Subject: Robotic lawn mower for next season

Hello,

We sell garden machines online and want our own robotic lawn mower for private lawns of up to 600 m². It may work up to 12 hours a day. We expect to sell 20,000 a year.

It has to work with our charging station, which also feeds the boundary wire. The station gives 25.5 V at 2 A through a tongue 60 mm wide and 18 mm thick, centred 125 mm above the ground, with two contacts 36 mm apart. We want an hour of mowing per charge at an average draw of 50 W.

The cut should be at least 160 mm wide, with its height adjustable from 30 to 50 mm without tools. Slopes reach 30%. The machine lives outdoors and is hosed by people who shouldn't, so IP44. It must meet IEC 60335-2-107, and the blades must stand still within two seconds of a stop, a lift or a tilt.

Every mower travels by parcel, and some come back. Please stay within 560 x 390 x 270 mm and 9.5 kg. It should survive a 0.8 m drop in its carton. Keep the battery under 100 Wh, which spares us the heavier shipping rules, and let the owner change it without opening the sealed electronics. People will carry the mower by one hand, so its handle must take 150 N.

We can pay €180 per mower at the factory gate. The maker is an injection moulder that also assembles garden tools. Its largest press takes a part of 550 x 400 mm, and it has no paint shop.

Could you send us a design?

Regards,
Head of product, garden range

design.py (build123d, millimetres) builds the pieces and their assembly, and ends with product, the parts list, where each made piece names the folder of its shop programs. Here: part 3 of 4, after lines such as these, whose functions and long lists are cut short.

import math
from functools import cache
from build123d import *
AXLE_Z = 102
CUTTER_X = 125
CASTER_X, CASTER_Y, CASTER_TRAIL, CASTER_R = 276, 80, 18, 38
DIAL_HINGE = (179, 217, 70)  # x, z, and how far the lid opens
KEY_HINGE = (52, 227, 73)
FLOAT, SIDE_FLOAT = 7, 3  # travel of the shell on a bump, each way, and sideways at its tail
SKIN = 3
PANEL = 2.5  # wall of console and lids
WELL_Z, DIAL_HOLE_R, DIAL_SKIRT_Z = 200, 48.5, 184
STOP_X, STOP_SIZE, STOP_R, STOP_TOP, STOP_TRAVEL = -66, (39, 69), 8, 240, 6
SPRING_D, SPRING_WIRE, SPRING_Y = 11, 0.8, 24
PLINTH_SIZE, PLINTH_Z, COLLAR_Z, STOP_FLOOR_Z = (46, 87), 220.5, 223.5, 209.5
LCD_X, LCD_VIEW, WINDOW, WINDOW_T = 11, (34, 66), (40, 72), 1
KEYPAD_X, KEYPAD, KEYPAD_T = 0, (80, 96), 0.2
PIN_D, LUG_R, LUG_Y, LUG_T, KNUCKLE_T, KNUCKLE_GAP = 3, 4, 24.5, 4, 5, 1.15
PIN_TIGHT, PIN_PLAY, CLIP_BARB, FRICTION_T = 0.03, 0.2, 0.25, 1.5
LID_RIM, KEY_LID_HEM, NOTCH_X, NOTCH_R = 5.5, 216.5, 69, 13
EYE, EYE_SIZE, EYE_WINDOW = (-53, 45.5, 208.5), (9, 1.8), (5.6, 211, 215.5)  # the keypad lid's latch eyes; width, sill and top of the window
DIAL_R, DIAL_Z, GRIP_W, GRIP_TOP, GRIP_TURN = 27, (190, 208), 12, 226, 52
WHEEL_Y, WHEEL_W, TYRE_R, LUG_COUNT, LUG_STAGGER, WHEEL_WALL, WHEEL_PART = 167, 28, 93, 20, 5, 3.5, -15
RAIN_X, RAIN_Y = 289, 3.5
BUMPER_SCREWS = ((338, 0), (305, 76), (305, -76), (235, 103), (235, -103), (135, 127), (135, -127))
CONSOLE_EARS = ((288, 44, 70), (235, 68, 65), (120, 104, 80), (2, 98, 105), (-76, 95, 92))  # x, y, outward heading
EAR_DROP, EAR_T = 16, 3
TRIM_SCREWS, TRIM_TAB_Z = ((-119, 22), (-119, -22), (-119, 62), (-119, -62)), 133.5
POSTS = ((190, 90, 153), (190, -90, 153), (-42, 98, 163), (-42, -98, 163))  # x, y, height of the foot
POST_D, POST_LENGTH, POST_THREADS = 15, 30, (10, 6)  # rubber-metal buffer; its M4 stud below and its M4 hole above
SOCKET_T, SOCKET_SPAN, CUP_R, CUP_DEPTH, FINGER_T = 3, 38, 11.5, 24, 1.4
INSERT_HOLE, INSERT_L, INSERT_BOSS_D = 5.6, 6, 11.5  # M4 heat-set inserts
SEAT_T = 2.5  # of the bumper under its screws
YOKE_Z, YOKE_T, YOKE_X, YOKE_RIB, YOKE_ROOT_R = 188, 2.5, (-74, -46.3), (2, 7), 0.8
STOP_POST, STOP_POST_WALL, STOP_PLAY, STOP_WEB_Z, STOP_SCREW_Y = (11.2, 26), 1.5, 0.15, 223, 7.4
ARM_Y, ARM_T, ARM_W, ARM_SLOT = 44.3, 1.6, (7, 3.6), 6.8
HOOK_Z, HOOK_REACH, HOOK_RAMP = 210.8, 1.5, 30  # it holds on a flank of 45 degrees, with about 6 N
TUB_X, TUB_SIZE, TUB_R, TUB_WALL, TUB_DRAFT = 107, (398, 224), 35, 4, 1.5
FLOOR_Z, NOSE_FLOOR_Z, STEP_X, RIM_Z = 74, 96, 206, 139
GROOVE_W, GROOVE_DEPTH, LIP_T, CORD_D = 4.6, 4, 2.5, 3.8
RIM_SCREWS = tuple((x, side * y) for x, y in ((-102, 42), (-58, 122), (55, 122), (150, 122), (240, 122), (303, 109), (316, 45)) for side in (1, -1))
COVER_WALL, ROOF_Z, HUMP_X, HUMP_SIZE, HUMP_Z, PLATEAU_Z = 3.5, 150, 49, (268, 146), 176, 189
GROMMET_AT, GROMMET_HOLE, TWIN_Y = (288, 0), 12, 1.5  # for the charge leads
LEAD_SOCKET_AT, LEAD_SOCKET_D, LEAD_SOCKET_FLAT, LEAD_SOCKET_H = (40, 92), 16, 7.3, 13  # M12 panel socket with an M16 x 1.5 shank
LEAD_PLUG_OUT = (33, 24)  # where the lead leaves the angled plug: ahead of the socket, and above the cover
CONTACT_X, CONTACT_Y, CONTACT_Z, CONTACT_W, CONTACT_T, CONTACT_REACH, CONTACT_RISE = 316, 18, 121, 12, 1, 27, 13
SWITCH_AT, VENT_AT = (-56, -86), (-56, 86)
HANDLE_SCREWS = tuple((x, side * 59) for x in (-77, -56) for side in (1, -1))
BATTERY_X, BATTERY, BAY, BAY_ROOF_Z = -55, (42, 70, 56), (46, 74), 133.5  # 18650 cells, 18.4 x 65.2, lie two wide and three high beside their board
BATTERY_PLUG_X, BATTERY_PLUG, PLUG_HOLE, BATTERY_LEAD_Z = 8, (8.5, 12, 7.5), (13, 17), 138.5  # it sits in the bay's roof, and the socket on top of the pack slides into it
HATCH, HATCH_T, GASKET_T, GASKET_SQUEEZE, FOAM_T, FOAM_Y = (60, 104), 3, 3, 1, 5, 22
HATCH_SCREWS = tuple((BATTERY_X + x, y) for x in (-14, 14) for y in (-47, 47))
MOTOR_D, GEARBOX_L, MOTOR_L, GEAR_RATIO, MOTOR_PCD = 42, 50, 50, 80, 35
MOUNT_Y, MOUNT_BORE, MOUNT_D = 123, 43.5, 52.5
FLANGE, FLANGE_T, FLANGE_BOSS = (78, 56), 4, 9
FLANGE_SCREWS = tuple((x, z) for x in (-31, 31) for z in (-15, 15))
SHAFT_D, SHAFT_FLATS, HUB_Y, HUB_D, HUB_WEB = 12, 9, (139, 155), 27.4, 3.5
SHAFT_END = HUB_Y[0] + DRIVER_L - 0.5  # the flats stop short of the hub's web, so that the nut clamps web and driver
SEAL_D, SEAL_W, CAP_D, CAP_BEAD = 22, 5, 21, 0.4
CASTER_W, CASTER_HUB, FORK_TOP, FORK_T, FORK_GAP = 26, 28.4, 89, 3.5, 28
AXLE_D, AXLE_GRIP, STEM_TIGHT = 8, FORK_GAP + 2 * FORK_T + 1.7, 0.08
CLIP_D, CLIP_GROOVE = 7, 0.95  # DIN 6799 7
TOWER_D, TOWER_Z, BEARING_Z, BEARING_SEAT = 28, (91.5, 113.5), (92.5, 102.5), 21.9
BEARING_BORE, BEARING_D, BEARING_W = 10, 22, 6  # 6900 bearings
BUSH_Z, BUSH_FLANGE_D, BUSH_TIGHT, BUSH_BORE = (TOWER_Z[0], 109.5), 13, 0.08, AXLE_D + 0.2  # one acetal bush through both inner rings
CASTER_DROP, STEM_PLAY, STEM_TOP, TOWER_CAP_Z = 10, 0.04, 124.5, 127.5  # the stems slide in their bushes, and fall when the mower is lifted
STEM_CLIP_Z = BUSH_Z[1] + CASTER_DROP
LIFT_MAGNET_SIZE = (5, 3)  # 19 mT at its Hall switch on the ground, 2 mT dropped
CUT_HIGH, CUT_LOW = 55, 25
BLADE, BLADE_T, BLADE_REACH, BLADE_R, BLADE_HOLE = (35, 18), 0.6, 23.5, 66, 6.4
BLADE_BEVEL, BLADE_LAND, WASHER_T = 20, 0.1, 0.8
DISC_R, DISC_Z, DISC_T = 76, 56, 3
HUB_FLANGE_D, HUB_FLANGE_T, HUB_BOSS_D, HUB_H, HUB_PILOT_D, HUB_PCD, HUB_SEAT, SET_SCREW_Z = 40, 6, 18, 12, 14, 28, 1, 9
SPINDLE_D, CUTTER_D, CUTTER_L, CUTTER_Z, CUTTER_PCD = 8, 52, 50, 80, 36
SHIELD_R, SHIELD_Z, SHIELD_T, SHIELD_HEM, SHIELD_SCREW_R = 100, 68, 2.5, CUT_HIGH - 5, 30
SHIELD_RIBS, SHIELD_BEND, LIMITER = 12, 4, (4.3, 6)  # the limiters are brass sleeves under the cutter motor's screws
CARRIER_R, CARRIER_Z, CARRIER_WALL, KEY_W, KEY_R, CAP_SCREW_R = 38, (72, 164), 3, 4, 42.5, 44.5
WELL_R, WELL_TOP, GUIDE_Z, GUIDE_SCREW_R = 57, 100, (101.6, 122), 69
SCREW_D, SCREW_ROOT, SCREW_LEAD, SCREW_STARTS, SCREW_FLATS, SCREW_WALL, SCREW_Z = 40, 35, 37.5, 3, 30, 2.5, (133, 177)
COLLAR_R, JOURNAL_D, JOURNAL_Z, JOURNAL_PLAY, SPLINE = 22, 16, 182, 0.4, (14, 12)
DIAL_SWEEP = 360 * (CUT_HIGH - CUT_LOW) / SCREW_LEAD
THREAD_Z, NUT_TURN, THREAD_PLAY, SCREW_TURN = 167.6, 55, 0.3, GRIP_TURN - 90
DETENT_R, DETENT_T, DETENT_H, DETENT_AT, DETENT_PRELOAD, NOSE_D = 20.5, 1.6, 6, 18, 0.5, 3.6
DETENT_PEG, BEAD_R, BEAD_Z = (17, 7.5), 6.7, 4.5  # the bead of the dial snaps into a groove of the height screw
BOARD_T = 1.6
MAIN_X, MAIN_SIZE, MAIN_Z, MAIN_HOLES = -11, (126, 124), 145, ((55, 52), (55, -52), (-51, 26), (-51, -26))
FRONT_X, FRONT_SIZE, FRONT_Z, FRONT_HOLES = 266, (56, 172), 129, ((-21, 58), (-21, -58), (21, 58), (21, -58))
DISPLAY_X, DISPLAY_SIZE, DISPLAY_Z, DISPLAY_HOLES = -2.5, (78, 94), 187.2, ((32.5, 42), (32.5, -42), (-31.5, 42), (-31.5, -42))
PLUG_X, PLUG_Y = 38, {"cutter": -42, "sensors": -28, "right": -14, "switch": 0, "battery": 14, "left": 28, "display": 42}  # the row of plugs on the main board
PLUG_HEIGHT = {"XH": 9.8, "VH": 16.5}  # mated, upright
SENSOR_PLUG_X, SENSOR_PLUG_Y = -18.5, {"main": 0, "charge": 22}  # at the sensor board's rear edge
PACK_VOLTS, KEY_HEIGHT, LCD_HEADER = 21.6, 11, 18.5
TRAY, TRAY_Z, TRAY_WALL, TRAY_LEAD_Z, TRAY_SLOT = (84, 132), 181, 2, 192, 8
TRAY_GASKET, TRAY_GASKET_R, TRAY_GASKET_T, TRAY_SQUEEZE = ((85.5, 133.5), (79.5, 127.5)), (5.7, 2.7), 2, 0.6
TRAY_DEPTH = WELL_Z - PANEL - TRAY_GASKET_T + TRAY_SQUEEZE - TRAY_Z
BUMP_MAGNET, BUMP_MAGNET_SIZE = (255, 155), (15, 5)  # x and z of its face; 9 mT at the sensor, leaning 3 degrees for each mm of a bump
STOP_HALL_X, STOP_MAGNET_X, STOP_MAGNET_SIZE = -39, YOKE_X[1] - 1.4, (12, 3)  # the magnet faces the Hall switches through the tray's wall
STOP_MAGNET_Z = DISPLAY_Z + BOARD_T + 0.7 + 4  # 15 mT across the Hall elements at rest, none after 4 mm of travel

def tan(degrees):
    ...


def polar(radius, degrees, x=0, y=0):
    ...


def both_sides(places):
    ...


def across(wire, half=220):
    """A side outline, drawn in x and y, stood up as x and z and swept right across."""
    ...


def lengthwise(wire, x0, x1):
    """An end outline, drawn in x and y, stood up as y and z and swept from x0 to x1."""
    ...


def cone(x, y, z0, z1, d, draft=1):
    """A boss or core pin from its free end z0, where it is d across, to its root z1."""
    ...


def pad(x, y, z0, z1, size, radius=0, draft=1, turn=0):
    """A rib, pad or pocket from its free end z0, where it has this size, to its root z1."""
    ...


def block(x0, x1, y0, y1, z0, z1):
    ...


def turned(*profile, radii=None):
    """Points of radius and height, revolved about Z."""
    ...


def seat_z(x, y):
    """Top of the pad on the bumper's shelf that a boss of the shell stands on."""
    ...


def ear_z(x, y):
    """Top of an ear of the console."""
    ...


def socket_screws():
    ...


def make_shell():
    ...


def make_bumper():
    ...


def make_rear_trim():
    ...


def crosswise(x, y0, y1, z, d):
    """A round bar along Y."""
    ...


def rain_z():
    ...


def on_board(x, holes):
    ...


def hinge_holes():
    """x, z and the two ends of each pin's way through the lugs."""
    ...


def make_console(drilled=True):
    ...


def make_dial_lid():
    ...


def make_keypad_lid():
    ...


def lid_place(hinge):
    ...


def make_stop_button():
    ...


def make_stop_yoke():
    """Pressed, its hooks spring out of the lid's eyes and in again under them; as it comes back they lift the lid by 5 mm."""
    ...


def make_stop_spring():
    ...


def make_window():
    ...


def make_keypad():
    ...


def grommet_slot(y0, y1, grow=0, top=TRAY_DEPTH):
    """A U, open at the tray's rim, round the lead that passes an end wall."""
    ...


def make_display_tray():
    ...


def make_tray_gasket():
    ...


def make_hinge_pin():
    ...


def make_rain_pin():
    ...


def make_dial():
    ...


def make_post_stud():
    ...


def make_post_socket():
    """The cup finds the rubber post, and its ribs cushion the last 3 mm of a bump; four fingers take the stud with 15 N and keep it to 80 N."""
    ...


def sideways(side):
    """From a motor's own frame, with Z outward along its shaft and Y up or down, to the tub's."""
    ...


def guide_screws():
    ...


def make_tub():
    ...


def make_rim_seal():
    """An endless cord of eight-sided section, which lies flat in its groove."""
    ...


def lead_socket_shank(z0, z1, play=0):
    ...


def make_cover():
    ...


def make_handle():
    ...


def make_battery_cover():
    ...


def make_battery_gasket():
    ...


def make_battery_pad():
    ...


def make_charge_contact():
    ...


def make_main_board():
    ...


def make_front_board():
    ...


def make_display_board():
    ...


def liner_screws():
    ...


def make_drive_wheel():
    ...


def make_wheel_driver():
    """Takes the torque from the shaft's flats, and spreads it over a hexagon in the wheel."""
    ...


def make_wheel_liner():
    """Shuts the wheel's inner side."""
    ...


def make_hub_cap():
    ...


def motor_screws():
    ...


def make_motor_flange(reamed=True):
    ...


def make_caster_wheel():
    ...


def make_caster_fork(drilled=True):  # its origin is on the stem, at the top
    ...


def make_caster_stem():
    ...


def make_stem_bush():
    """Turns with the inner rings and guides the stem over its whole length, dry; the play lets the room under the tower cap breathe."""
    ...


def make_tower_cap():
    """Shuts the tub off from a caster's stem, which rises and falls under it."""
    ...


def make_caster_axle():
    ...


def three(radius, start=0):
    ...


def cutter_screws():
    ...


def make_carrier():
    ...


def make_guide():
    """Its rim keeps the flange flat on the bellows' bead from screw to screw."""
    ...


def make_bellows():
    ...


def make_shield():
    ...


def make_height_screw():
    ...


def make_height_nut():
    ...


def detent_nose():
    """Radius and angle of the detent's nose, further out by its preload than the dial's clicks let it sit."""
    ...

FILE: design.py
def make_detent():
    """The arm points against the way in which the cutter's weight would turn the dial; the peg keeps it from turning about its screw."""
    radius, angle = detent_nose()
    with BuildPart() as detent:
        with BuildSketch():
            with Locations(DETENT_PEG):
                Circle(2.2)
            Polygon((DETENT_AT - 2, 2.5), (DETENT_AT + 2, 2.5), (DETENT_PEG[0] + 1.6, DETENT_PEG[1]), (DETENT_PEG[0] - 1.6, DETENT_PEG[1]), align=None)
        extrude(amount=DETENT_T)
        with BuildSketch():
            with BuildLine():
                sides = [[polar(DETENT_R + way * DETENT_T / 2, a) for a in (angle, angle / 2, -5)] for way in (-1, 1)]
                for points in sides:
                    ThreePointArc(*points)
                for k in (0, 2):
                    Line(sides[0][k], sides[1][k])
            make_face()
            with Locations(polar(radius, angle)):
                Circle(NOSE_D / 2)
            with Locations((DETENT_AT, 0)):
                Circle(3.75)
                Circle(1.6, mode=Mode.SUBTRACT)
        extrude(amount=DETENT_H)
        add(cone(*DETENT_PEG, -2, 1, 2.8, 0))
    return detent.part


def make_disc_hub():
    with BuildPart() as hub:
        add(turned((0, -DISC_T), (HUB_PILOT_D / 2 - 0.55, -DISC_T), (HUB_PILOT_D / 2 - 0.05, 0.5 - DISC_T), (HUB_PILOT_D / 2 - 0.05, 0), (HUB_FLANGE_D / 2, 0), (HUB_FLANGE_D / 2, HUB_FLANGE_T - 0.5), (HUB_FLANGE_D / 2 - 0.5, HUB_FLANGE_T),
                   (HUB_BOSS_D / 2, HUB_FLANGE_T), (HUB_BOSS_D / 2, HUB_H - 0.5), (HUB_BOSS_D / 2 - 0.5, HUB_H), (0, HUB_H)))
        with Locations((0, 0, HUB_H)):
            CounterBoreHole(2.25, SPINDLE_D / 2, HUB_H - HUB_SEAT)
        with Locations(*((x, y, HUB_FLANGE_T) for x, y in three(HUB_PCD / 2, 60))):
            Hole(2, HUB_FLANGE_T + 0.1)  # M4
        with Locations(Plane((HUB_BOSS_D / 2, 0, SET_SCREW_Z), z_dir=(1, 0, 0))):
            Hole(2, HUB_BOSS_D / 2)  # M4, for the set screw
    return hub.part


def make_disc():
    with BuildPart() as disc:
        add(turned((HUB_PILOT_D / 2, 0), (DISC_R, 0), (DISC_R - 0.3, 6), (DISC_R - 2.5, 6), (DISC_R - 2.8, DISC_T), (HUB_PILOT_D / 2, DISC_T)))
        add([cone(x, y, 9.5, 1, INSERT_BOSS_D) for x, y in three(BLADE_R)] + [Rot(0, 0, 40 * k) * pad(49, 0, 5.5, 1, (50, 2)) for k in range(9)])
        add([cone(x, y, -1, WASHER_T + INSERT_L + 1, INSERT_HOLE, 0) + cone(x, y, -1, WASHER_T, 9.3, 0) for x, y in three(BLADE_R)] + [cone(x, y, -1, 4, 4.5, 0) for x, y in three(HUB_PCD / 2, 60)], mode=Mode.SUBTRACT)
    return disc.part


def make_blade():
    length, width = BLADE
    with BuildPart() as blade:
        with BuildSketch():
            with Locations((BLADE_REACH - length / 2, 0)):
                RectangleRounded(length, width, 0.8)
            Circle(BLADE_HOLE / 2, mode=Mode.SUBTRACT)
        extrude(amount=BLADE_T)
        for side in (1, -1):  # both long edges cut
            add(lengthwise(Wire.make_polygon([(side * (width / 2 + BLADE_LAND / tan(BLADE_BEVEL)), 0), (side * (width / 2 - (1 - BLADE_LAND) / tan(BLADE_BEVEL)), 1), (side * width, 1)]), -20, 30), mode=Mode.SUBTRACT)
    return blade.part


def blade_screw_profile(shank=2):
    shoulder = DISC_Z - CUT_HIGH
    return [(0, -6), (shank, -6), (shank, 0), (3, 0), (3, shoulder), (4.5, shoulder), (4.5, shoulder + 1.2), (3.2, shoulder + 2.4), (0, shoulder + 2.4)]


def make_blade_screw():
    with BuildPart() as screw:
        add(turned(*blade_screw_profile()))
        with BuildSketch(screw.faces().sort_by(Axis.Z)[-1]):
            RegularPolygon(1.25, 6, major_radius=False)
        extrude(amount=-1.8, mode=Mode.SUBTRACT)
    return screw.part


# ---------------------------------------------------------------- bought parts, to their catalogue sizes
def bought(*solids):
    with BuildPart() as part:
        for solid in solids:
            add(solid)
    return part.part


def make_tapping_screw(d, length):
    head, high = 1.89 * d, 0.83 * d
    return bought(turned((0, -length), (0.1 * d, -length), (d / 2, 0.8 * d - length), (d / 2, 0), (head / 2, 0), (head / 2, 0.58 * high), (0.34 * head, high), (0, high)))


def make_socket_screw(length, head=7, high=4, crown_d=6.3):
    with BuildPart() as screw:
        add(turned((0, -length), (1.55, -length), (2, 0.5 - length), (2, 0), (head / 2, 0), (head / 2, 0.4 * high), (crown_d / 2, high), (0, high)))
        with BuildSketch(Plane.XY.offset(high)):
            RegularPolygon(1.25, 6, major_radius=False)
        extrude(amount=-high / 2, mode=Mode.SUBTRACT)
    return screw.part


def make_button_screw(length):
    return make_socket_screw(length, 7.6, 2.2, 3.4)


def make_set_screw():
    with BuildPart() as screw:
        add(turned((0, -5), (1.55, -5), (2, -4.5), (2, 0), (0, 0)))
        with BuildSketch():
            RegularPolygon(1, 6, major_radius=False)
        extrude(amount=-2, mode=Mode.SUBTRACT)
    return screw.part


def make_ring(bore, outside, z0, z1):
    """A washer, an insert or a bearing's ring."""
    return bought(turned((bore / 2, z0), (outside / 2, z0), (outside / 2, z1), (bore / 2, z1)))

def raceway(play=0):
    half = BEARING_W / 2
    return [(r + play, half + z) for r, z in ((6.75, half), (6.75, 1.3), (6, 0.5), (6, -0.5), (6.75, -1.3), (6.75, -half))]


def make_inner_ring():
    return bought(turned((BEARING_BORE / 2, 0), (BEARING_BORE / 2, BEARING_W), *raceway()))


def make_outer_ring():
    """With the seals, which lie a little below its faces."""
    (lip, _), *race, _ = raceway(0.05)
    r, rim, low, high = BEARING_D / 2, 9.5, 0.4, BEARING_W - 0.4
    return bought(turned((lip, low), (rim, low), (rim, 0), (r, 0), (r, BEARING_W), (rim, BEARING_W), (rim, high), (lip, high), *race))


def make_post_plate():
    """The tapped steel plate that is bonded to the top of a shell post, and moves with the shell."""
    top, r, hole = POST_LENGTH, POST_D / 2, POST_THREADS[1]
    return bought(turned((2, top), (r, top), (r, top - 1.5), (3.5, top - 1.5), (3.5, top - hole - 1), (0, top - hole - 1), (0, top - hole), (2, top - hole)))


def make_shell_post():
    top, r, (stud, hole) = POST_LENGTH, POST_D / 2, POST_THREADS
    return bought(turned((0, -stud), (1.55, -stud), (2, 0.5 - stud), (2, 0), (r, 0), (r, top - 1.5), (3.5, top - 1.5), (3.5, top - hole - 1), (0, top - hole - 1)))


def make_magnet(d, thick):
    return bought(turned((0, 0), (d / 2 - 0.2, 0), (d / 2, 0.2), (d / 2, thick - 0.2), (d / 2 - 0.2, thick), (0, thick)))


def make_lock_nut():
    with BuildPart() as nut:
        with BuildSketch():
            RegularPolygon(6.5, 6, major_radius=False)
        extrude(amount=6.8)
        add(turned((0, 6.8), (6.1, 6.8), (5.2, 9.2), (0, 9.2)))
        Hole(4)
    return nut.part


def make_e_clip(groove, outside, thickness):
    with BuildPart() as clip:
        with BuildSketch():
            Circle(outside / 2)
            Circle(groove / 2, mode=Mode.SUBTRACT)
            Rectangle(outside, 0.85 * groove, align=(Align.MIN, Align.CENTER), mode=Mode.SUBTRACT)
        extrude(amount=thickness)
    return clip.part


def make_o_ring(bore, cord):
    return bought(Solid.make_torus((bore + cord) / 2, cord / 2))


def make_lip_seal(bore):
    return bought(turned((bore / 2, 0.8), (bore / 2 + 1, 0), (SEAL_D / 2, 0), (SEAL_D / 2, SEAL_W), (SEAL_D / 2 - 1.2, SEAL_W), (SEAL_D / 2 - 1.2, 1.5), (bore / 2 + 1.5, 1.5), (bore / 2 + 1.5, SEAL_W - 0.8), (bore / 2, SEAL_W - 0.8)))


def make_gear_case():
    """Z runs outward along the shaft, from the gearbox's face."""
    with BuildPart() as case:
        add(turned((3.2, -GEARBOX_L), (MOTOR_D / 2, -GEARBOX_L), (MOTOR_D / 2, 0), (SEAL_D / 2 - 0.02, 0), (SEAL_D / 2 - 0.02, 2), (6.05, 2), (6.05, -18), (17.5, -18), (17.5, 3 - GEARBOX_L), (3.2, 3 - GEARBOX_L)))
        with Locations(*motor_screws()):
            Hole(2, 8)
    return case.part


def make_gear_output():
    back, seat, end = (y - MOUNT_Y for y in (HUB_Y[0], SHAFT_END, HUB_Y[1] + 12))
    with BuildPart() as shaft:
        add(turned((3.1, 3.1 - GEARBOX_L), (17, 3.1 - GEARBOX_L), (17, -18.1), (SHAFT_D / 2, -18.1), (SHAFT_D / 2, seat), (4, seat), (4, end), (0, end), (0, 12 - GEARBOX_L), (3.1, 12 - GEARBOX_L)))
        add([block(-9, 9, side * SHAFT_FLATS / 2, side * 9, back, seat + 1) for side in (1, -1)], mode=Mode.SUBTRACT)
    return shaft.part


def make_wheel_stator():
    front, back = -GEARBOX_L, -GEARBOX_L - MOTOR_L
    return bought(turned((0, back), (MOTOR_D / 2 - 1, back), (MOTOR_D / 2, back + 1), (MOTOR_D / 2, front), (2.55, front), (2.55, front - 6), (10.5, front - 6), (10.5, back + 12), (2.55, back + 12), (2.55, back + 5), (0, back + 5)))


def make_wheel_rotor():
    front, back = -GEARBOX_L, -GEARBOX_L - MOTOR_L
    return bought(turned((0, back + 5.1), (2.5, back + 5.1), (2.5, back + 12.1), (10, back + 12.1), (10, front - 6.1), (2.5, front - 6.1), (2.5, front + 3), (3, front + 3), (3, front + 11), (0, front + 11)))


def make_cutter_stator():
    with BuildPart() as stator:
        add(turned((0, CUTTER_L), (CUTTER_D / 2 - 2, CUTTER_L), (CUTTER_D / 2, CUTTER_L - 2), (CUTTER_D / 2, 0), (SEAL_D / 2 - 0.02, 0), (SEAL_D / 2 - 0.02, -1.5), (4.05, -1.5), (4.05, 9), (14, 9), (14, CUTTER_L - 11), (4.05, CUTTER_L - 11), (4.05, CUTTER_L - 3), (0, CUTTER_L - 3)))
        add([cone(x, y, 0, 8, 4, 0) for x, y in cutter_screws()], mode=Mode.SUBTRACT)
    return stator.part


def spindle_end():
    return DISC_Z + DISC_T + HUB_SEAT - CUTTER_Z


def make_cutter_rotor():
    end, r = spindle_end(), SPINDLE_D / 2 - 0.01
    with BuildPart() as rotor:
        add(turned((2, end), (r - 0.4, end), (r, end + 0.4), (r, 9.1), (13.5, 9.1), (13.5, CUTTER_L - 11.1), (r, CUTTER_L - 11.1), (r, CUTTER_L - 3.1), (0, CUTTER_L - 3.1), (0, end + 11), (2, end + 11)))
        add(block(r - 0.5, 6, -4, 4, end - 1, end + 11.5), mode=Mode.SUBTRACT)  # flat for the set screw
    return rotor.part


def make_battery():
    with BuildPart() as pack:
        Box(*BATTERY, align=(Align.CENTER, Align.CENTER, Align.MIN))
        fillet(pack.edges().filter_by(Axis.Y), 5)
        size, tip, lead_in = BATTERY_PLUG[:2], BATTERY[2] + BATTERY_PLUG[2], 1.5
        add([pad(BATTERY_PLUG_X, 0, tip - lead_in, BATTERY[2], size, 0, 0), pad(BATTERY_PLUG_X, 0, tip, tip - lead_in, [s - 2 * lead_in for s in size], 0, 45)])  # the shrouded socket
        add(block(-15, 15, -6, 6, -1.5, 0) - block(-14.6, 14.6, -7, 7, -1.1, 0))  # the ribbon by which it is pulled out, folded flat
    return pack.part


def make_battery_plug():  # the gasket under its flange is not drawn
    """Z rises from the underside of the bay's roof."""
    (x, y), tip = (s / 2 - 0.05 for s in PLUG_HOLE), FLOOR_Z + BATTERY[2] + BATTERY_PLUG[2] - BAY_ROOF_Z
    barbs = lengthwise(Wire.make_polygon([(-y - 0.55, 3), (y + 0.55, 3), (y, 6), (-y, 6)]), -3, 3)
    body = bought(pad(0, 0, -1.5, 0, [s + 4 for s in PLUG_HOLE], 2, 0), pad(0, 0, 0, 6.5, (2 * x, 2 * y), 1, 0), barbs)
    return bought(body - pad(0, 0, tip + 0.5, -2, [s + 0.2 for s in BATTERY_PLUG[:2]], 0, 0))


def make_lcd():
    high = WELL_Z - PANEL - DISPLAY_Z - BOARD_T
    return bought(block(-21, 21, -35, 35, high - 3.5, high), block(LCD_HEADER - 1.25, LCD_HEADER + 1.25, -5, 5, 0, high - 3))


def make_main_switch():
    barbs = across(Wire.make_polygon([(-9.5, -8), (9.5, -8), (10, -2), (-10, -2)]), 3)
    return bought(block(-9.5, 9.5, -6.35, 6.35, -11, 0), block(-10.5, 10.5, -7.5, 7.5, 0, 2), across(Wire.make_polygon([(-8.3, 2), (8.3, 2), (8.3, 5), (-8.3, 3)]), 5), block(-3.9, 3.9, -2.4, 2.4, -17, -11), barbs)


def make_vent():  # its membrane is not drawn
    return bought(turned((0, 4), (7.5, 4), (9, 2.5), (9, 0), (8.1, 0), (8.1, 1.15), (6, 1.15), (6, -2), (6.4, -2), (5.6, -7), (3, -7), (3, 2), (0, 2)))


def hexagon(across_flats, z0, z1):
    return Solid.extrude(Face(Wire.make_polygon([(*polar(across_flats / math.sqrt(3), 60 * k), z0) for k in range(6)])), (0, 0, z1 - z0))


def make_lead_socket():
    r, top = LEAD_SOCKET_D / 2, LEAD_SOCKET_H
    flange = hexagon(22, 0, 4) - turned((r, 0), (r + 2.1, 0), (r + 2.1, 1.15), (r, 1.15))  # groove of the O-ring 16 x 1.5
    return bought(flange, lead_socket_shank(-10, 0), turned((0, 4), (7.5, 4), (7.5, top), (6, top), (6, top - 8), (0, top - 8)))


def make_socket_nut():
    return bought(hexagon(20, -4, 0) - cone(0, 0, -5, 1, LEAD_SOCKET_D, 0))


def make_lead_plug():
    (reach, z), top = LEAD_PLUG_OUT, LEAD_SOCKET_H
    sleeve = Pos(0, 0, z) * Rot(0, 90, 0) * turned((0, 0), (5, 0), (5, reach - 12), (3.2, reach), (0, reach))
    return bought(turned((0, top - 7), (6, top - 7), (6, top), (7.3, top), (7.3, z + 4), (5, z + 6.5), (0, z + 6.5)), sleeve)


def make_twin_grommet():
    """As stretched over its leads."""
    r = GROMMET_HOLE / 2
    body = turned((0, -COVER_WALL - 2), (4, -COVER_WALL - 2), (r + 1.2, -COVER_WALL - 1.2), (r + 1.2, -COVER_WALL), (r, -COVER_WALL), (r, 0), (r + 2.5, 0), (r + 2.5, 1.5), (4, 3), (0, 3))
    return bought(body - [cone(0, side * TWIN_Y, -8, 4, 2, 0) for side in (1, -1)])


def make_slot_grommet(d, *places):
    """It lies on its leads, and slides down into the tray's left end wall."""
    outer = TRAY[1] / 2 + TRAY_DEPTH * tan(1)
    inner = outer - TRAY_WALL - 0.25
    with BuildPart() as grommet:
        add([grommet_slot(inner, outer), grommet_slot(outer, outer + 1.5, 1.5), grommet_slot(inner - 1.5, inner, 1.5)])
        add([crosswise(x, inner - 2, outer + 2, TRAY_LEAD_Z - TRAY_Z, d) for x in places], mode=Mode.SUBTRACT)
    return grommet.part


if __name__ == "__main__":
    SIDES = (1, -1)  # left, right
    FLIP = Rot(180, 0, 0)
    small_screw, tray_screw, screw, short_screw, big_screw = (make_tapping_screw(*size) for size in ((2.9, 13), (2.9, 16), (3.5, 13), (3.5, 9.5), (3.9, 16)))
    washer, small_clip, shaft_seal = make_ring(4.3, 9, 0, WASHER_T), make_e_clip(CLIP_D, 14, 0.9), make_lip_seal(SHAFT_D)
    motors = [sideways(side) for side in SIDES]
    shafts = [sideways(side) * Rot(0, 0, -90 * side) for side in SIDES]
    casters = [Pos(x, y) for x, y in both_sides([(CASTER_X, CASTER_Y)])]
    rollers = [Pos(CASTER_X - CASTER_TRAIL, side * CASTER_Y, CASTER_R) * Rot(-90 * side, 0, 0) for side in SIDES]
    cutter, button, tray, lead_socket = Pos(CUTTER_X, 0), Pos(STOP_X, 0, STOP_FLOOR_Z), Pos(DISPLAY_X, 0, TRAY_Z), Pos(*LEAD_SOCKET_AT, ROOF_Z)
    springs = both_sides([(STOP_X, SPRING_Y)])
    blades = [cutter * Rot(0, 0, 120 * k) * Pos(BLADE_R, 0) for k in range(3)]
    contacts = [Pos(x, y, CONTACT_Z) for x, y in both_sides([(CONTACT_X, CONTACT_Y)])]
    hatch_z, nut_z, liner_z = FLOOR_Z - GASKET_T + GASKET_SQUEEZE, HUB_Y[1] - MOUNT_Y, WHEEL_Y - WHEEL_W - MOUNT_Y
    gear_case, gear_output, wheel_stator, wheel_rotor = make_gear_case(), make_gear_output(), make_wheel_stator(), make_wheel_rotor()
    flange, wheel, cap, caster_wheel, fork, stem, axle = make_motor_flange(), make_drive_wheel(), make_hub_cap(), make_caster_wheel(), make_caster_fork(), make_caster_stem(), make_caster_axle()
    blade, blade_screw, post, socket, hinge_pin, rain_pin = make_blade(), make_blade_screw(), make_shell_post(), make_post_socket(), make_hinge_pin(), make_rain_pin()
    contact, foam, stop_spring, nut, insert = make_charge_contact(), make_battery_pad(), make_stop_spring(), make_lock_nut(), make_ring(4, INSERT_HOLE + 0.08, -INSERT_L, 0)
    inner_ring, outer_ring, flange_ring, wheel_washer = make_inner_ring(), make_outer_ring(), make_o_ring(46, 2), make_ring(8.4, 16, 0, 1.6)
    liner, gearbox_screw, cutter_screw, disc_screw = make_wheel_liner(), make_socket_screw(10), make_button_screw(14), make_button_screw(8)
    post_plate, stud, friction_washer, pin_clip = make_post_plate(), make_post_stud(), make_ring(3.1, 7, 0, FRICTION_T), make_ring(PIN_D - 0.04, 7, 0, 0.6)
    driver, bush, tower_cap, lift_magnet, limiter = make_wheel_driver(), make_stem_bush(), make_tower_cap(), make_magnet(*LIFT_MAGNET_SIZE), make_ring(*LIMITER, CARRIER_Z[0], CUTTER_Z)

    assembly = Compound(children=[
        Location() * make_tub(),  # Tub-1
        Pos(TUB_X, 0, RIM_Z - GROOVE_DEPTH + CORD_D / 2) * make_rim_seal(),  # Rim seal-1
        Location() * make_cover(),  # Cover-1
        *[Pos(x, y, RIM_Z + COVER_WALL) * big_screw for x, y in RIM_SCREWS],  # Rim screw
        lead_socket * make_lead_socket(),  # Lead socket-1
        lead_socket * Pos(0, 0, 0.55) * make_o_ring(16, 1.5),  # Socket O-ring-1
        lead_socket * Pos(0, 0, -COVER_WALL) * make_socket_nut(),  # Socket nut-1
        lead_socket * make_lead_plug(),  # Lead plug-1
        Pos(*GROMMET_AT, ROOF_Z) * make_twin_grommet(),  # Twin grommet-1
        Location() * make_handle(),  # Handle-1
        *[Pos(x, y, FLOOR_Z - 3) * FLIP * big_screw for x, y in HANDLE_SCREWS],  # Handle screw
        Pos(*SWITCH_AT, FLOOR_Z) * FLIP * make_main_switch(),  # Main switch-1
        Pos(*VENT_AT, FLOOR_Z) * FLIP * make_vent(),  # Vent-1
        Pos(*VENT_AT, FLOOR_Z - 0.55) * make_o_ring(12, 1.5),  # Vent O-ring-1
        Pos(BATTERY_X + BATTERY_PLUG_X, 0, BAY_ROOF_Z) * make_battery_plug(),  # Battery plug-1
        Pos(BATTERY_X, 0, FLOOR_Z) * make_battery(),  # Battery-1
        *[Pos(BATTERY_X, side * FOAM_Y, FLOOR_Z + BATTERY[2]) * foam for side in SIDES],  # Battery pad
        Pos(BATTERY_X, 0, hatch_z) * make_battery_gasket(),  # Battery gasket-1
        Pos(BATTERY_X, 0, FLOOR_Z) * make_battery_cover(),  # Battery cover-1
        *[Pos(x, y, hatch_z - HATCH_T) * FLIP * screw for x, y in HATCH_SCREWS],  # Battery cover screw
        Pos(MAIN_X, 0, MAIN_Z) * make_main_board(),  # Main board-1
        *[Pos(x, y, MAIN_Z + BOARD_T) * short_screw for x, y in on_board(MAIN_X, MAIN_HOLES)],  # Main board screw
        Pos(FRONT_X, 0, FRONT_Z) * make_front_board(),  # Sensor board-1
        *[Pos(x, y, FRONT_Z + BOARD_T) * screw for x, y in on_board(FRONT_X, FRONT_HOLES)],  # Sensor board screw
        *[place * contact for place in contacts],  # Charge contact
        *[place * Pos(0, 0, -CONTACT_T) * FLIP * screw for place in contacts],  # Contact screw

        *[place * gear_case for place in motors],  # Gear case
        *[place * gear_output for place in shafts],  # Gear output
        *[place * wheel_stator for place in motors],  # Wheel stator
        *[place * wheel_rotor for place in motors],  # Wheel rotor
        *[place * flange for place in motors],  # Motor flange
        *[place * Pos(0, 0, 0.5) * flange_ring for place in motors],  # Flange O-ring
        *[place * Pos(0, 0, FLANGE_BOSS - SEAL_W) * shaft_seal for place in motors],  # Shaft seal
        *[place * Pos(x, y, FLANGE_T) * gearbox_screw for place in motors for x, y in motor_screws()],  # Gearbox screw
        *[place * Pos(x, y, FLANGE_T) * big_screw for place in motors for x, y in FLANGE_SCREWS],  # Flange screw
        *[place * Pos(0, 0, WHEEL_Y - MOUNT_Y) * wheel for place in shafts],  # Drive wheel
        *[place * Pos(0, 0, HUB_Y[0] - MOUNT_Y) * driver for place in shafts],  # Wheel driver
        *[place * Pos(0, 0, liner_z) * liner for place in shafts],  # Wheel liner
        *[place * Pos(x, y, liner_z) * FLIP * screw for place in shafts for x, y in liner_screws()],  # Liner screw
        *[place * Pos(0, 0, nut_z) * wheel_washer for place in shafts],  # Wheel washer
        *[place * Pos(0, 0, nut_z + 1.6) * nut for place in shafts],  # Wheel nut
        *[place * Pos(0, 0, WHEEL_Y - MOUNT_Y) * cap for place in shafts],  # Hub cap

        *[place * Pos(0, 0, z) * outer_ring for place in casters for z in BEARING_Z],  # Caster bearing outer
        *[place * Pos(0, 0, z) * inner_ring for place in casters for z in BEARING_Z],  # Caster bearing inner
        *[place * Pos(0, 0, BUSH_Z[0]) * bush for place in casters],  # Stem bush
        *[place * tower_cap for place in casters],  # Tower cap
        *[place * Pos(0, 0, FORK_TOP) * fork for place in casters],  # Caster fork
        *[place * Pos(0, 0, FORK_TOP) * stem for place in casters],  # Caster stem
        *[place * Pos(0, 0, STEM_CLIP_Z) * small_clip for place in casters],  # Stem clip
        *[place * Pos(0, 0, STEM_TOP - LIFT_MAGNET_SIZE[1]) * lift_magnet for place in casters],  # Lift magnet
        *[place * caster_wheel for place in rollers],  # Caster wheel
        *[place * Pos(0, 0, AXLE_GRIP / 2) * axle for place in rollers],  # Caster axle
        *[place * Pos(0, 0, -AXLE_GRIP / 2 - 0.92) * small_clip for place in rollers],  # Axle clip

        cutter * make_bellows(),  # Bellows-1
        cutter * make_guide(),  # Guide-1
        *[Pos(x, y, GUIDE_Z[0] + 3) * big_screw for x, y in guide_screws()],  # Guide screw
        cutter * make_carrier(),  # Carrier-1
        *[cutter * Pos(x, y) * limiter for x, y in cutter_screws()],  # Limiter
        cutter * Pos(0, 0, CARRIER_Z[0] + 1.5) * make_lip_seal(SPINDLE_D),  # Spindle seal-1
        cutter * Pos(0, 0, CUTTER_Z) * make_cutter_stator(),  # Cutter stator-1
        cutter * Pos(0, 0, CUTTER_Z) * make_cutter_rotor(),  # Cutter rotor-1
        *[cutter * Pos(x, y, CARRIER_Z[0]) * FLIP * cutter_screw for x, y in cutter_screws()],  # Cutter motor screw
        cutter * make_height_nut(),  # Height nut-1
        *[cutter * Pos(x, y, CARRIER_Z[1] + 3) * screw for x, y in three(CAP_SCREW_R)],  # Height nut screw
        cutter * Rot(0, 0, SCREW_TURN) * make_height_screw(),  # Height screw-1
        cutter * Pos(0, 0, JOURNAL_Z + 3.4) * make_o_ring(13, 2),  # Journal O-ring-1
        cutter * Pos(0, 0, PLATEAU_Z + 0.05) * make_e_clip(12, 23, 1.3),  # Journal clip-1
        cutter * Pos(0, 0, PLATEAU_Z) * make_detent(),  # Detent-1
        cutter * Pos(DETENT_AT, 0, PLATEAU_Z + DETENT_H) * small_screw,  # Detent screw-1
        cutter * Pos(0, 0, DIAL_Z[0]) * Rot(0, 0, GRIP_TURN) * make_dial(),  # Height dial-1
        cutter * make_shield(),  # Blade shield-1
        *[cutter * Pos(x, y, SHIELD_Z) * FLIP * screw for x, y in three(SHIELD_SCREW_R)],  # Shield screw
        cutter * Pos(0, 0, DISC_Z + DISC_T) * make_disc_hub(),  # Disc hub-1
        cutter * Pos(SPINDLE_D / 2 + 4.49, 0, DISC_Z + DISC_T + SET_SCREW_Z) * Rot(0, 90, 0) * make_set_screw(),  # Set screw-1
        cutter * Pos(0, 0, DISC_Z) * FLIP * make_button_screw(12),  # Spindle screw-1
        cutter * Pos(0, 0, DISC_Z) * make_disc(),  # Cutting disc-1
        *[cutter * Pos(x, y, DISC_Z) * FLIP * disc_screw for x, y in three(HUB_PCD / 2, 60)],  # Disc screw
        *[place * Pos(0, 0, DISC_Z + WASHER_T) * FLIP * insert for place in blades],  # Blade insert
        *[place * Pos(0, 0, DISC_Z) * washer for place in blades],  # Blade washer
        *[place * Pos(0, 0, CUT_HIGH) * blade for place in blades],  # Blade
        *[place * Pos(0, 0, DISC_Z) * FLIP * blade_screw for place in blades],  # Blade screw

        *[Pos(*place) * post for place in POSTS],  # Shell post
        *[Pos(*place) * post_plate for place in POSTS],  # Post plate
        *[Pos(*place) * insert for place in POSTS],  # Post insert
        *[Pos(x, y, z + POST_LENGTH) * stud for x, y, z in POSTS],  # Post stud
        *[Pos(x, y, z + POST_LENGTH) * socket for x, y, z in POSTS],  # Post socket
        *[Pos(x, y, z - SOCKET_T) * FLIP * screw for x, y, z in socket_screws()],  # Socket screw
        Location() * make_shell(),  # Shell-1
        Location() * make_bumper(),  # Bumper-1
        *[Pos(x, y, seat_z(x, y) - SEAT_T) * FLIP * short_screw for x, y in BUMPER_SCREWS],  # Bumper screw
        Location() * make_rear_trim(),  # Rear trim-1
        *[Pos(x, y, TRIM_TAB_Z - SKIN) * FLIP * screw for x, y in TRIM_SCREWS],  # Trim screw
        Location() * make_console(),  # Console-1
        *[Pos(x, y, ear_z(x, y) - EAR_T) * FLIP * screw for x, y, _ in both_sides(CONSOLE_EARS)],  # Console screw
        *[Pos(RAIN_X, side * RAIN_Y, rain_z()) * rain_pin for side in SIDES],  # Rain pin
        Pos(BUMP_MAGNET[0], 0, BUMP_MAGNET[1]) * make_magnet(*BUMP_MAGNET_SIZE),  # Bump magnet-1
        Pos(LCD_X, 0, WELL_Z - WINDOW_T) * make_window(),  # Window-1
        Pos(KEYPAD_X, 0, WELL_Z) * make_keypad(),  # Keypad-1
        Pos(LCD_X, 0, DISPLAY_Z + BOARD_T) * make_lcd(),  # Display-1
        Pos(DISPLAY_X, 0, DISPLAY_Z) * make_display_board(),  # Display board-1
        tray * make_display_tray(),  # Display tray-1
        Pos(DISPLAY_X, 0, WELL_Z - PANEL - TRAY_GASKET_T) * make_tray_gasket(),  # Tray gasket-1
        tray * make_slot_grommet(4, 0),  # Grommet-1
        tray * Rot(0, 0, 180) * make_slot_grommet(2, TWIN_Y, -TWIN_Y),  # Rain grommet-1
        *[Pos(x, y, TRAY_Z) * FLIP * tray_screw for x, y in on_board(DISPLAY_X, DISPLAY_HOLES)],  # Tray screw
        button * make_stop_button(),  # Stop button-1
        Location() * make_stop_yoke(),  # Stop yoke-1
        Pos(STOP_MAGNET_X, 0, STOP_MAGNET_Z) * Rot(0, -90, 0) * make_magnet(*STOP_MAGNET_SIZE),  # Stop magnet-1
        *[Pos(x, y, STOP_FLOOR_Z) * stop_spring for x, y in springs],  # Stop spring
        *[Pos(STOP_X, side * STOP_SCREW_Y, STOP_WEB_Z) * FLIP * screw for side in SIDES],  # Stop screw
        lid_place(DIAL_HINGE) * make_dial_lid(),  # Dial lid-1
        lid_place(KEY_HINGE) * make_keypad_lid(),  # Keypad lid-1
        *[Pos(x, y, z) * Rot(-90, 0, 0) * hinge_pin for x, z, y, _ in hinge_holes()],  # Hinge pin
        *[Pos(x, y, z) * Rot(90, 0, 0) * pin_clip for x, z, _, y in hinge_holes()],  # Pin clip
        *[Pos(x, side * (LUG_Y + 0.1), z) * Rot(90 * side, 0, 0) * friction_washer for x, z, *_ in hinge_holes() for side in SIDES],  # Friction washer
    ])

    UP, DOWN, AHEAD, BACK, LEFT, RIGHT = [0, 0, 1], [0, 0, -1], [1, 0, 0], [-1, 0, 0], [0, 1, 0], [0, -1, 0]
    ORANGE, BLACK, GREY, STEEL = "#ff6a13 plastic", "#1c1c1e plastic", "#2a2b2d plastic", "stainless steel"
    GEARMOTOR = "brushless motor 42 mm, 24 V 25 W, with 3.3 V Hall sensors and planetary gearbox 80:1"
    CUTTER_MOTOR = "brushless motor 52 mm, 20 V 60 W, 3000 rpm, 3.3 V Hall sensors and winding thermistor"
    BEARING = "sealed stainless ball bearing 6900-2RS, 10 x 22 x 6"
    BUFFER = "rubber-metal buffer 15 x 30, 40 Shore A, M4 x 10 stud and M4 hole"
    LIDS = ((1, "Dial lid", DIAL_HINGE), (2, "Keypad lid", KEY_HINGE))
    HANDS = ((1, "left", 1, LEFT), (2, "right", -1, RIGHT))

    def copies(name, count, first=1):
        return [f"{name}-{k}" for k in range(first, first + count)]

    def made(material, finish, *names, **more):
        return {name: {"folder": name.lower().replace(" ", "_"), "material": material, "finish": finish, **more} for name in names}

    def standard(what, *names, **more):
        return {name: {"bought": what, **more} for name in names}

    def thread(male, d, pitch, start, end):
        return {"male": male, "d": d, "pitch": pitch, "from": list(start), "to": list(end)}

    def put(what, way=None, travel=30, **more):
        return {"put": [what] if isinstance(what, str) else what, **({"from": way, "travel": travel} if way else {}), **more}

    def hinge(name, on, at, axis, **more):
        return {"name": name, "type": "hinge", "on": on, "moves": name, "at": list(at), "axis": axis, **more}

    def slide(name, on, at, axis, span, **more):
        return {**hinge(name, on, at, axis, range=span, **more), "type": "slide"}

    def way(point, heading, body="chassis"):
        return [body, list(point), list(heading)]

    def lead(d, colour, *points):
        return {"d": d, "finish": f"{colour} rubber", "through": list(points)}

    def plug(name, series="XH", aside=0):
        """A lead's first points: out of the top of its plug on the main board, and over the board's front edge."""
        x, y, z, bend = MAIN_X + PLUG_X, PLUG_Y[name] + aside, MAIN_Z + BOARD_T + PLUG_HEIGHT[series], {"XH": 13, "VH": 7.8}[series]
        return [way((x, y, z), UP), way((x + bend, y, z + bend), AHEAD), way((x + 30, y, z + bend - 17), DOWN)][:2 if name == "cutter" else 3]

    def sensor_plug(name, aside=0):
        """A lead's last point, in a plug at the sensor board's rear edge."""
        return way((FRONT_X + SENSOR_PLUG_X - 9, SENSOR_PLUG_Y[name] + aside, FRONT_Z + BOARD_T + 3), AHEAD)

    def tray_plug(side, aside=0):
        """A lead's last points: through a grommet of the display tray into the plug behind it."""
        return [way((DISPLAY_X + aside, side * y, TRAY_LEAD_Z), (0, -side, 0), "shell") for y in (TRAY[1] / 2 + 3, DISPLAY_SIZE[1] / 2)]

    def hook(hand, side):
        """One of the stop yoke's arms, which bends inward."""
        x, half = EYE[0], ARM_W[0] / 2 + 0.3
        near, far = sorted(side * y for y in (ARM_Y - ARM_T - 1, ARM_Y + HOOK_REACH + 1))
        return {"name": f"{hand} hook", "of": "Stop yoke-1", "box": [[x - half, near, YOKE_Z + 0.1], [x + half, far, KEY_LID_HEM]], "at": [x, side * (ARM_Y - ARM_T / 2), YOKE_Z], "axis": [side, 0, 0], "range": [0, 4]}

    product = {
        "name": "AYI A1 600i robotic lawn mower",
        "yearly": 20000,
        "pieces": {
            **made("ASA", ORANGE, "Shell", "Keypad lid"),
            **made("ASA", BLACK, "Console"),
            **made("PC-ABS", BLACK, "Dial lid"),
            **made("PP", GREY, "Bumper", "Rear trim"),
            **made("TPE", GREY, "Hub cap", "Tower cap"),
            **made("PP-GF30", GREY, "Tub", "Cover", "Handle", "Carrier", "Guide", "Drive wheel", "Wheel liner", "Blade shield", "Battery cover"),
            **made("PA6-GF30", GREY, "Caster fork", "Cutting disc"),
            **made("PA6", GREY, "Caster wheel", "Height nut"),
            **made("PA6", BLACK, "Height dial"),
            **made("acetal (POM)", "white plastic", "Height screw", "Post socket", "Stem bush"),
            **made("acetal (POM)", BLACK, "Stop yoke"),
            **made("acetal (POM)", "white plastic", "Detent", flexible=True),
            **made("ABS", "#ee3b3b plastic", "Stop button"),
            **made("ABS", BLACK, "Display tray"),
            **made("PC", "clear", "Window"),
            **made("PET", BLACK, "Keypad"),
            **made("rubber EPDM", "black rubber", "Bellows"),
            **made("silicone", "white rubber", "Rim seal"),
            **made("foam", "dark grey foam", "Battery pad", "Battery gasket", "Tray gasket"),
            **made("aluminium A380", "aluminium", "Motor flange"),
            **made("aluminium 6061-T6", "aluminium", "Disc hub"),
            **made("stainless steel 304", STEEL, "Rain pin", "Caster stem", "Caster axle", "Hinge pin", "Blade screw", "Post stud"),
            **made("sintered stainless steel", STEEL, "Wheel driver"),
            **made("stainless spring steel 301", STEEL, "Stop spring"),
            **made("stainless steel 420", STEEL, "Blade"),
            **made("brass C260", "nickel", "Charge contact"),
            **made("FR4", "green", "Main board", "Sensor board", "Display board"),
            **standard(GEARMOTOR, "Gear case", finish="steel", material="steel", grams=230, threads=[thread(False, 4, 0.7, (x, y, 0), (x, y, -8)) for x, y in motor_screws()]),
            **standard(GEARMOTOR, "Gear output", finish="steel", material="steel", grams=200, threads=[thread(True, 8, 1.25, (0, 0, SHAFT_END - MOUNT_Y), (0, 0, nut_z + 12))]),
            **standard(GEARMOTOR, "Wheel stator", finish="black paint", material="steel", grams=240),
            **standard(GEARMOTOR, "Wheel rotor", finish="steel", material="steel", grams=80),
            **standard(CUTTER_MOTOR, "Cutter stator", finish="aluminium", material="steel", grams=410, threads=[thread(False, 4, 0.7, (x, y, 0), (x, y, 8)) for x, y in cutter_screws()]),
            **standard(CUTTER_MOTOR, "Cutter rotor", finish="steel", material="steel", grams=150, threads=[thread(False, 4, 0.7, (0, 0, spindle_end()), (0, 0, spindle_end() + 11))]),
            **standard("lithium-ion battery pack 21.6 V 2.6 Ah, six 18650 cells, with protection board, thermistor, shrouded 3-pole socket and pull ribbon", "Battery", finish="blue plastic", material="PVC", grams=400),
            **standard("snap-in blind-mate battery plug, 3-pole, 15 A, with flange gasket", "Battery plug", finish=BLACK, material="PA6", grams=5),
            **standard("graphic LCD module 128 x 64, 3.3 V, with backlight", "Display", finish="#8b9a86 plastic", material="glass", grams=25),
            **standard("sealed snap-in rocker switch 21 x 15, 10 A, IP65", "Main switch", finish=BLACK, material="PA6", grams=6),
            **standard("snap-in membrane vent plug 12 mm, IP67", "Vent", finish=BLACK, material="PA6", grams=2),

            **standard("M12 panel socket, 8-pole, A-coded, with leads, IP67", "Lead socket", finish="nickel", material="brass C360", grams=18,
                       threads=[thread(True, LEAD_SOCKET_D, 1.5, (0, 0, 0), (0, 0, -10)), thread(False, 12, 1, (0, 0, LEAD_SOCKET_H), (0, 0, LEAD_SOCKET_H - 8))]),
            **standard("counter nut M16 x 1.5", "Socket nut", finish="nickel", material="brass C360", grams=4, threads=[thread(False, LEAD_SOCKET_D, 1.5, (0, 0, 0), (0, 0, -4))]),
            **standard("M12 angled plug, 8-pole, A-coded, moulded on its lead, IP67", "Lead plug", finish=BLACK, material="PVC", grams=14, threads=[thread(True, 12, 1, (0, 0, LEAD_SOCKET_H), (0, 0, LEAD_SOCKET_H - 7))]),
            **standard("slide-in sealing grommet for an 8 mm slot and one 4 mm cable", "Grommet", finish="black rubber", material="rubber EPDM", grams=0.5),
            **standard("slide-in sealing grommet for an 8 mm slot and two 2 mm leads", "Rain grommet", finish="black rubber", material="rubber EPDM", grams=0.5),
            **standard("sealing grommet for a 12 mm hole and two 2 mm leads", "Twin grommet", finish="black rubber", material="rubber EPDM", grams=1),
            **standard(BUFFER, "Shell post", finish="black rubber", material="rubber EPDM", grams=8, threads=[thread(True, 4, 0.7, (0, 0, 0), (0, 0, -POST_THREADS[0]))]),
            **standard(BUFFER, "Post plate", finish="zinc steel", material="steel", grams=3, threads=[thread(False, 4, 0.7, (0, 0, POST_LENGTH), (0, 0, POST_LENGTH - POST_THREADS[1]))]),
            **standard("compression limiter 4.3 x 6 x 8", "Limiter", finish="brass", material="brass C360", grams=0.9),
            **standard("rotary shaft lip seal 12 x 22 x 5", "Shaft seal", finish="black rubber", material="rubber NBR", grams=3),
            **standard("rotary shaft lip seal 8 x 22 x 5", "Spindle seal", finish="black rubber", material="rubber NBR", grams=3),
            **standard("rubber washer 3 x 7 x 1.5", "Friction washer", finish="black rubber", material="rubber EPDM", grams=0.1),
            **standard("ORING 46x2", "Flange O-ring"),
            **standard("ORING 13x2", "Journal O-ring"),
            **standard("ORING 16x1.5", "Socket O-ring"),
            **standard("ORING 12x1.5", "Vent O-ring"),
            **standard(BEARING, "Caster bearing outer", finish=STEEL, material="stainless steel 420", grams=7),
            **standard(BEARING, "Caster bearing inner", finish=STEEL, material="stainless steel 420", grams=3),
            **standard("MAGNET 15x5", "Bump magnet"),
            **standard("MAGNET 12x3", "Stop magnet"),
            **standard("MAGNET 5x3", "Lift magnet"),
            **standard("brass heat-set insert M4 x 6, 6.3 over the knurl, for a 5.6 hole", "Blade insert", "Post insert", finish="brass", material="brass C360", grams=0.8, threads=[thread(False, 4, 0.7, (0, 0, 0), (0, 0, -INSERT_L))]),
            **standard("DIN6799 7", "Stem clip", "Axle clip"),
            **standard("push-on retaining clip for a 3 mm pin", "Pin clip", finish=STEEL, material="stainless spring steel 301", grams=0.1),
            **standard("DIN6799 12", "Journal clip"),
            **standard("ISO7089 M4", "Blade washer"),
            **standard("ISO7089 M8", "Wheel washer"),
            **standard("ISO7040 M8", "Wheel nut"),
            # The O-ring in the groove under each sealing screw's head is not drawn
            **standard("sealing socket cap screw M4 x 10 with O-ring", "Gearbox screw", finish=STEEL, material="stainless steel 304", grams=1.6, threads=[thread(True, 4, 0.7, (0, 0, 0), (0, 0, -10))]),
            **standard("sealing button head screw M4 x 14 with O-ring", "Cutter motor screw", finish=STEEL, material="stainless steel 304", grams=1.6, threads=[thread(True, 4, 0.7, (0, 0, 0), (0, 0, -14))]),
            **standard("ISO7380 M4x12", "Spindle screw"),
            **standard("ISO7380 M4x8", "Disc screw"),
            **standard("ISO4026 M4x5", "Set screw"),
            **standard("TAPPING 3.9x16", "Rim screw", "Handle screw", "Flange screw", "Guide screw"),
            **standard("TAPPING 3.5x13", "Battery cover screw", "Sensor board screw", "Contact screw", "Height nut screw", "Shield screw", "Trim screw", "Console screw", "Stop screw", "Socket screw", "Liner screw"),
            **standard("TAPPING 3.5x9.5", "Bumper screw", "Main board screw"),
            **standard("TAPPING 2.9x16", "Tray screw"),
            **standard("TAPPING 2.9x13", "Detent screw"),
        },
        "bodies": {
            "chassis": ["Tub-1"],
            **{f"{hand} wheel": [*(f"{name}-{k}" for name in ("Gear output", "Drive wheel", "Wheel driver", "Wheel liner", "Wheel washer", "Wheel nut", "Hub cap")), *copies("Liner screw", 3, 3 * k - 2)] for k, hand, *_ in HANDS},
            **{f"{hand} rotor": [f"Wheel rotor-{k}"] for k, hand, *_ in HANDS},
            **{f"{hand} swivel": [*copies("Caster bearing inner", 2, 2 * k - 1), f"Stem bush-{k}"] for k, hand, *_ in HANDS},
            **{f"{hand} drop": [f"{name}-{k}" for name in ("Caster fork", "Caster stem", "Stem clip", "Lift magnet", "Caster axle", "Axle clip")] for k, hand, *_ in HANDS},
            **{f"{hand} caster": [f"Caster wheel-{k}"] for k, hand, *_ in HANDS},
            "dial": ["Height screw-1", "Height dial-1", "Journal O-ring-1", "Journal clip-1"],
            "height": ["Carrier-1", "Spindle seal-1", "Cutter stator-1", "Height nut-1", "Blade shield-1", *copies("Limiter", 4), *copies("Cutter motor screw", 4), *copies("Height nut screw", 3), *copies("Shield screw", 3)],
            "disc": ["Cutter rotor-1", "Disc hub-1", "Set screw-1", "Spindle screw-1", "Cutting disc-1", *copies("Disc screw", 3), *copies("Blade insert", 3), *copies("Blade washer", 3), *copies("Blade screw", 3)],
            **{f"blade {k}": [f"Blade-{k}"] for k in (1, 2, 3)},
            "shell": ["Shell-1", "Bumper-1", "Rear trim-1", "Console-1", "Bump magnet-1", "Window-1", "Keypad-1", "Display-1", "Display board-1", "Display tray-1", "Tray gasket-1", "Grommet-1", "Rain grommet-1",
                      *copies("Post plate", 4), *copies("Post stud", 4), *copies("Post socket", 4), *copies("Socket screw", 8),
                      *copies("Bumper screw", 7), *copies("Trim screw", 4), *copies("Console screw", 10), *copies("Rain pin", 2), *copies("Tray screw", 4), *copies("Stop spring", 2), *copies("Friction washer", 4)],
            "stop": ["Stop button-1", "Stop yoke-1", "Stop magnet-1", *copies("Stop screw", 2)],
            "dial lid": ["Dial lid-1", "Hinge pin-1", "Pin clip-1"],
            "keypad lid": ["Keypad lid-1", "Hinge pin-2", "Pin clip-2"],
        },
        # The M4 screws and the blade screws go in with threadlocker, which is not listed as a join
        "joins": [
            *([name, "Tub-1", "snap"] for name in ("Main switch-1", "Vent-1", "Battery plug-1")), ["Twin grommet-1", "Cover-1", "snap"],
            *([name, "Cover-1", "press"] for name in copies("Post insert", 4)),
            *([f"Post socket-{k}", f"Post stud-{k}", "snap"] for k in (1, 2, 3, 4)),
            *([name, "Battery-1", "glue"] for name in copies("Battery pad", 2)),
            *([f"{a}-{k}", f"{b}-{k}", "press"] for k in (1, 2) for a, b in (("Shaft seal", "Motor flange"), ("Hub cap", "Drive wheel"), ("Wheel driver", "Drive wheel"), ("Caster stem", "Caster fork"))),
            *([name, "Tub-1", "press"] for name in copies("Caster bearing outer", 4) + copies("Tower cap", 2)),
            *([f"Stem bush-{k}", name, "press"] for k in (1, 2) for name in copies("Caster bearing inner", 2, 2 * k - 1)),
            *([name, "Carrier-1", "press"] for name in copies("Limiter", 4)),
            ["Spindle seal-1", "Carrier-1", "press"], ["Height dial-1", "Height screw-1", "snap"],
            *([name, "Cutting disc-1", "press"] for name in copies("Blade insert", 3)),
            *([name, "Console-1", "press"] for name in copies("Rain pin", 2)),
            *(join for k, name, _ in LIDS for join in ([f"{name}-1", f"Hinge pin-{k}", "snap"], [f"Pin clip-{k}", f"Hinge pin-{k}", "clamp"])),
            ["Bump magnet-1", "Console-1", "glue"], ["Tray gasket-1", "Console-1", "glue"], ["Stop magnet-1", "Stop yoke-1", "snap"],
            *([f"Lift magnet-{k}", f"Caster stem-{k}", "glue"] for k in (1, 2)),
            ["Window-1", "Console-1", "glue"], ["Keypad-1", "Console-1", "glue"], ["Display-1", "Display board-1", "solder"],
        ],
        "joints": [
            *(hinge(f"{hand} {part}", "chassis", (0, side * y, AXLE_Z), LEFT) for _, hand, side, _ in HANDS for part, y in (("wheel", MOUNT_Y), ("rotor", MOUNT_Y - GEARBOX_L))),
            *(hinge(f"{hand} swivel", "chassis", (CASTER_X, side * CASTER_Y, BEARING_Z[0]), UP) for _, hand, side, _ in HANDS),
            *(slide(f"{hand} drop", f"{hand} swivel", (CASTER_X, side * CASTER_Y, BEARING_Z[0]), UP, [-CASTER_DROP, 0], lifted=True, holds_by="load") for _, hand, side, _ in HANDS),
            *(hinge(f"{hand} caster", f"{hand} drop", (CASTER_X - CASTER_TRAIL, side * CASTER_Y, CASTER_R), LEFT) for _, hand, side, _ in HANDS),
            hinge("dial", "chassis", (CUTTER_X, 0, JOURNAL_Z), UP, range=[0, DIAL_SWEEP], holds_by=["Detent-1", "Height dial-1"]),
            slide("height", "chassis", (CUTTER_X, 0, GUIDE_Z[1]), UP, [CUT_LOW - CUT_HIGH, 0]),
            hinge("disc", "height", (CUTTER_X, 0, CUTTER_Z), UP),
            *(hinge(f"blade {k}", "disc", (CUTTER_X + x, y, CUT_HIGH), UP) for k, (x, y) in enumerate(three(BLADE_R), 1)),
            slide("shell", "chassis", (CUTTER_X, 0, PLATEAU_Z), AHEAD, [-FLOAT, FLOAT]),  # it also floats sideways on its rubber posts, with no guide
            slide("stop", "shell", (STOP_X, 0, STOP_FLOOR_Z), UP, [-STOP_TRAVEL, 0]),
            *(hinge(name.lower(), "shell", (x, 0, z), LEFT, range=[-angle, 0], holds_by=[f"Friction washer-{2 * k}", f"{name}-1"]) for k, name, (x, z, angle) in LIDS),
        ],
        "stops": [
            {"joint": "height", "at": 0, "between": ["Height nut-1", "Height screw-1"]},
            {"joint": "height", "at": CUT_LOW - CUT_HIGH, "between": ["Carrier-1", "Guide-1"]},
            *({"joint": "shell", "at": end, "between": ["Console-1", "Cover-1"]} for end in (-FLOAT, FLOAT)),
            *({"joint": f"{hand} drop", "at": at, "between": [f"{name}-{k}", f"Stem bush-{k}"]} for k, hand, *_ in HANDS for at, name in ((0, "Caster stem"), (-CASTER_DROP, "Stem clip"))),
            {"joint": "stop", "at": 0, "between": ["Stop yoke-1", "Console-1"]},
            {"joint": "stop", "at": -STOP_TRAVEL, "between": ["Stop button-1", "Console-1"]},
            *({"joint": name.lower(), "at": end, "between": [f"{name}-1", "Console-1"]} for _, name, (_, _, angle) in LIDS for end in (-angle, 0)),
        ],
        "couples": [
            *({"follows": f"{hand} rotor", "drive": f"{hand} wheel", "ratio": GEAR_RATIO, "between": [f"Wheel rotor-{k}", f"Gear output-{k}"], "unit": True} for k, hand, *_ in HANDS),
            {"follows": "height", "drive": "dial", "ratio": -SCREW_LEAD / 360, "starts": SCREW_STARTS, "between": ["Height nut-1", "Height screw-1"]},
        ],
        "limbs": [hook(hand, side) for _, hand, side, _ in HANDS],
        "followers": [{"joint": f"{hand} hook", "between": [f"{hand} hook", "Keypad lid-1"], "toward": -1} for _, hand, *_ in HANDS],
        "drives": [
            *({"joint": f"{hand} wheel", "by": [f"Wheel stator-{k}", f"Wheel rotor-{k}"], "rated": 3.7, "peak": 7, "speed": 210} for k, hand, *_ in HANDS),
            {"joint": "disc", "by": ["Cutter stator-1", "Cutter rotor-1"], "rated": 0.17, "peak": 0.25, "speed": 18000},
        ],
        "rolls": {"along": AHEAD, "wheels": [[f"{hand} {part}", f"{name}-{k}"] for k, hand, *_ in HANDS for part, name in (("wheel", "Drive wheel"), ("caster", "Caster wheel"))]},
        "bends": [["Detent-1", "Height dial-1"], *([f"Shell post-{k}", f"Post {part}-{k}"] for k in (1, 2, 3, 4) for part in ("socket", "plate"))],
        "slings": [["Bellows-1", "chassis", "height"]],  # a rubber bellows, clamped at both ends; the guide, not the bellows, ends the travel
        "springs": [{"copy": f"Stop spring-{k}", "from": ["shell", [x, y, STOP_FLOOR_Z]], "to": ["stop", [x, y, STOP_TOP - PANEL]]} for k, (x, y) in enumerate(springs, 1)],
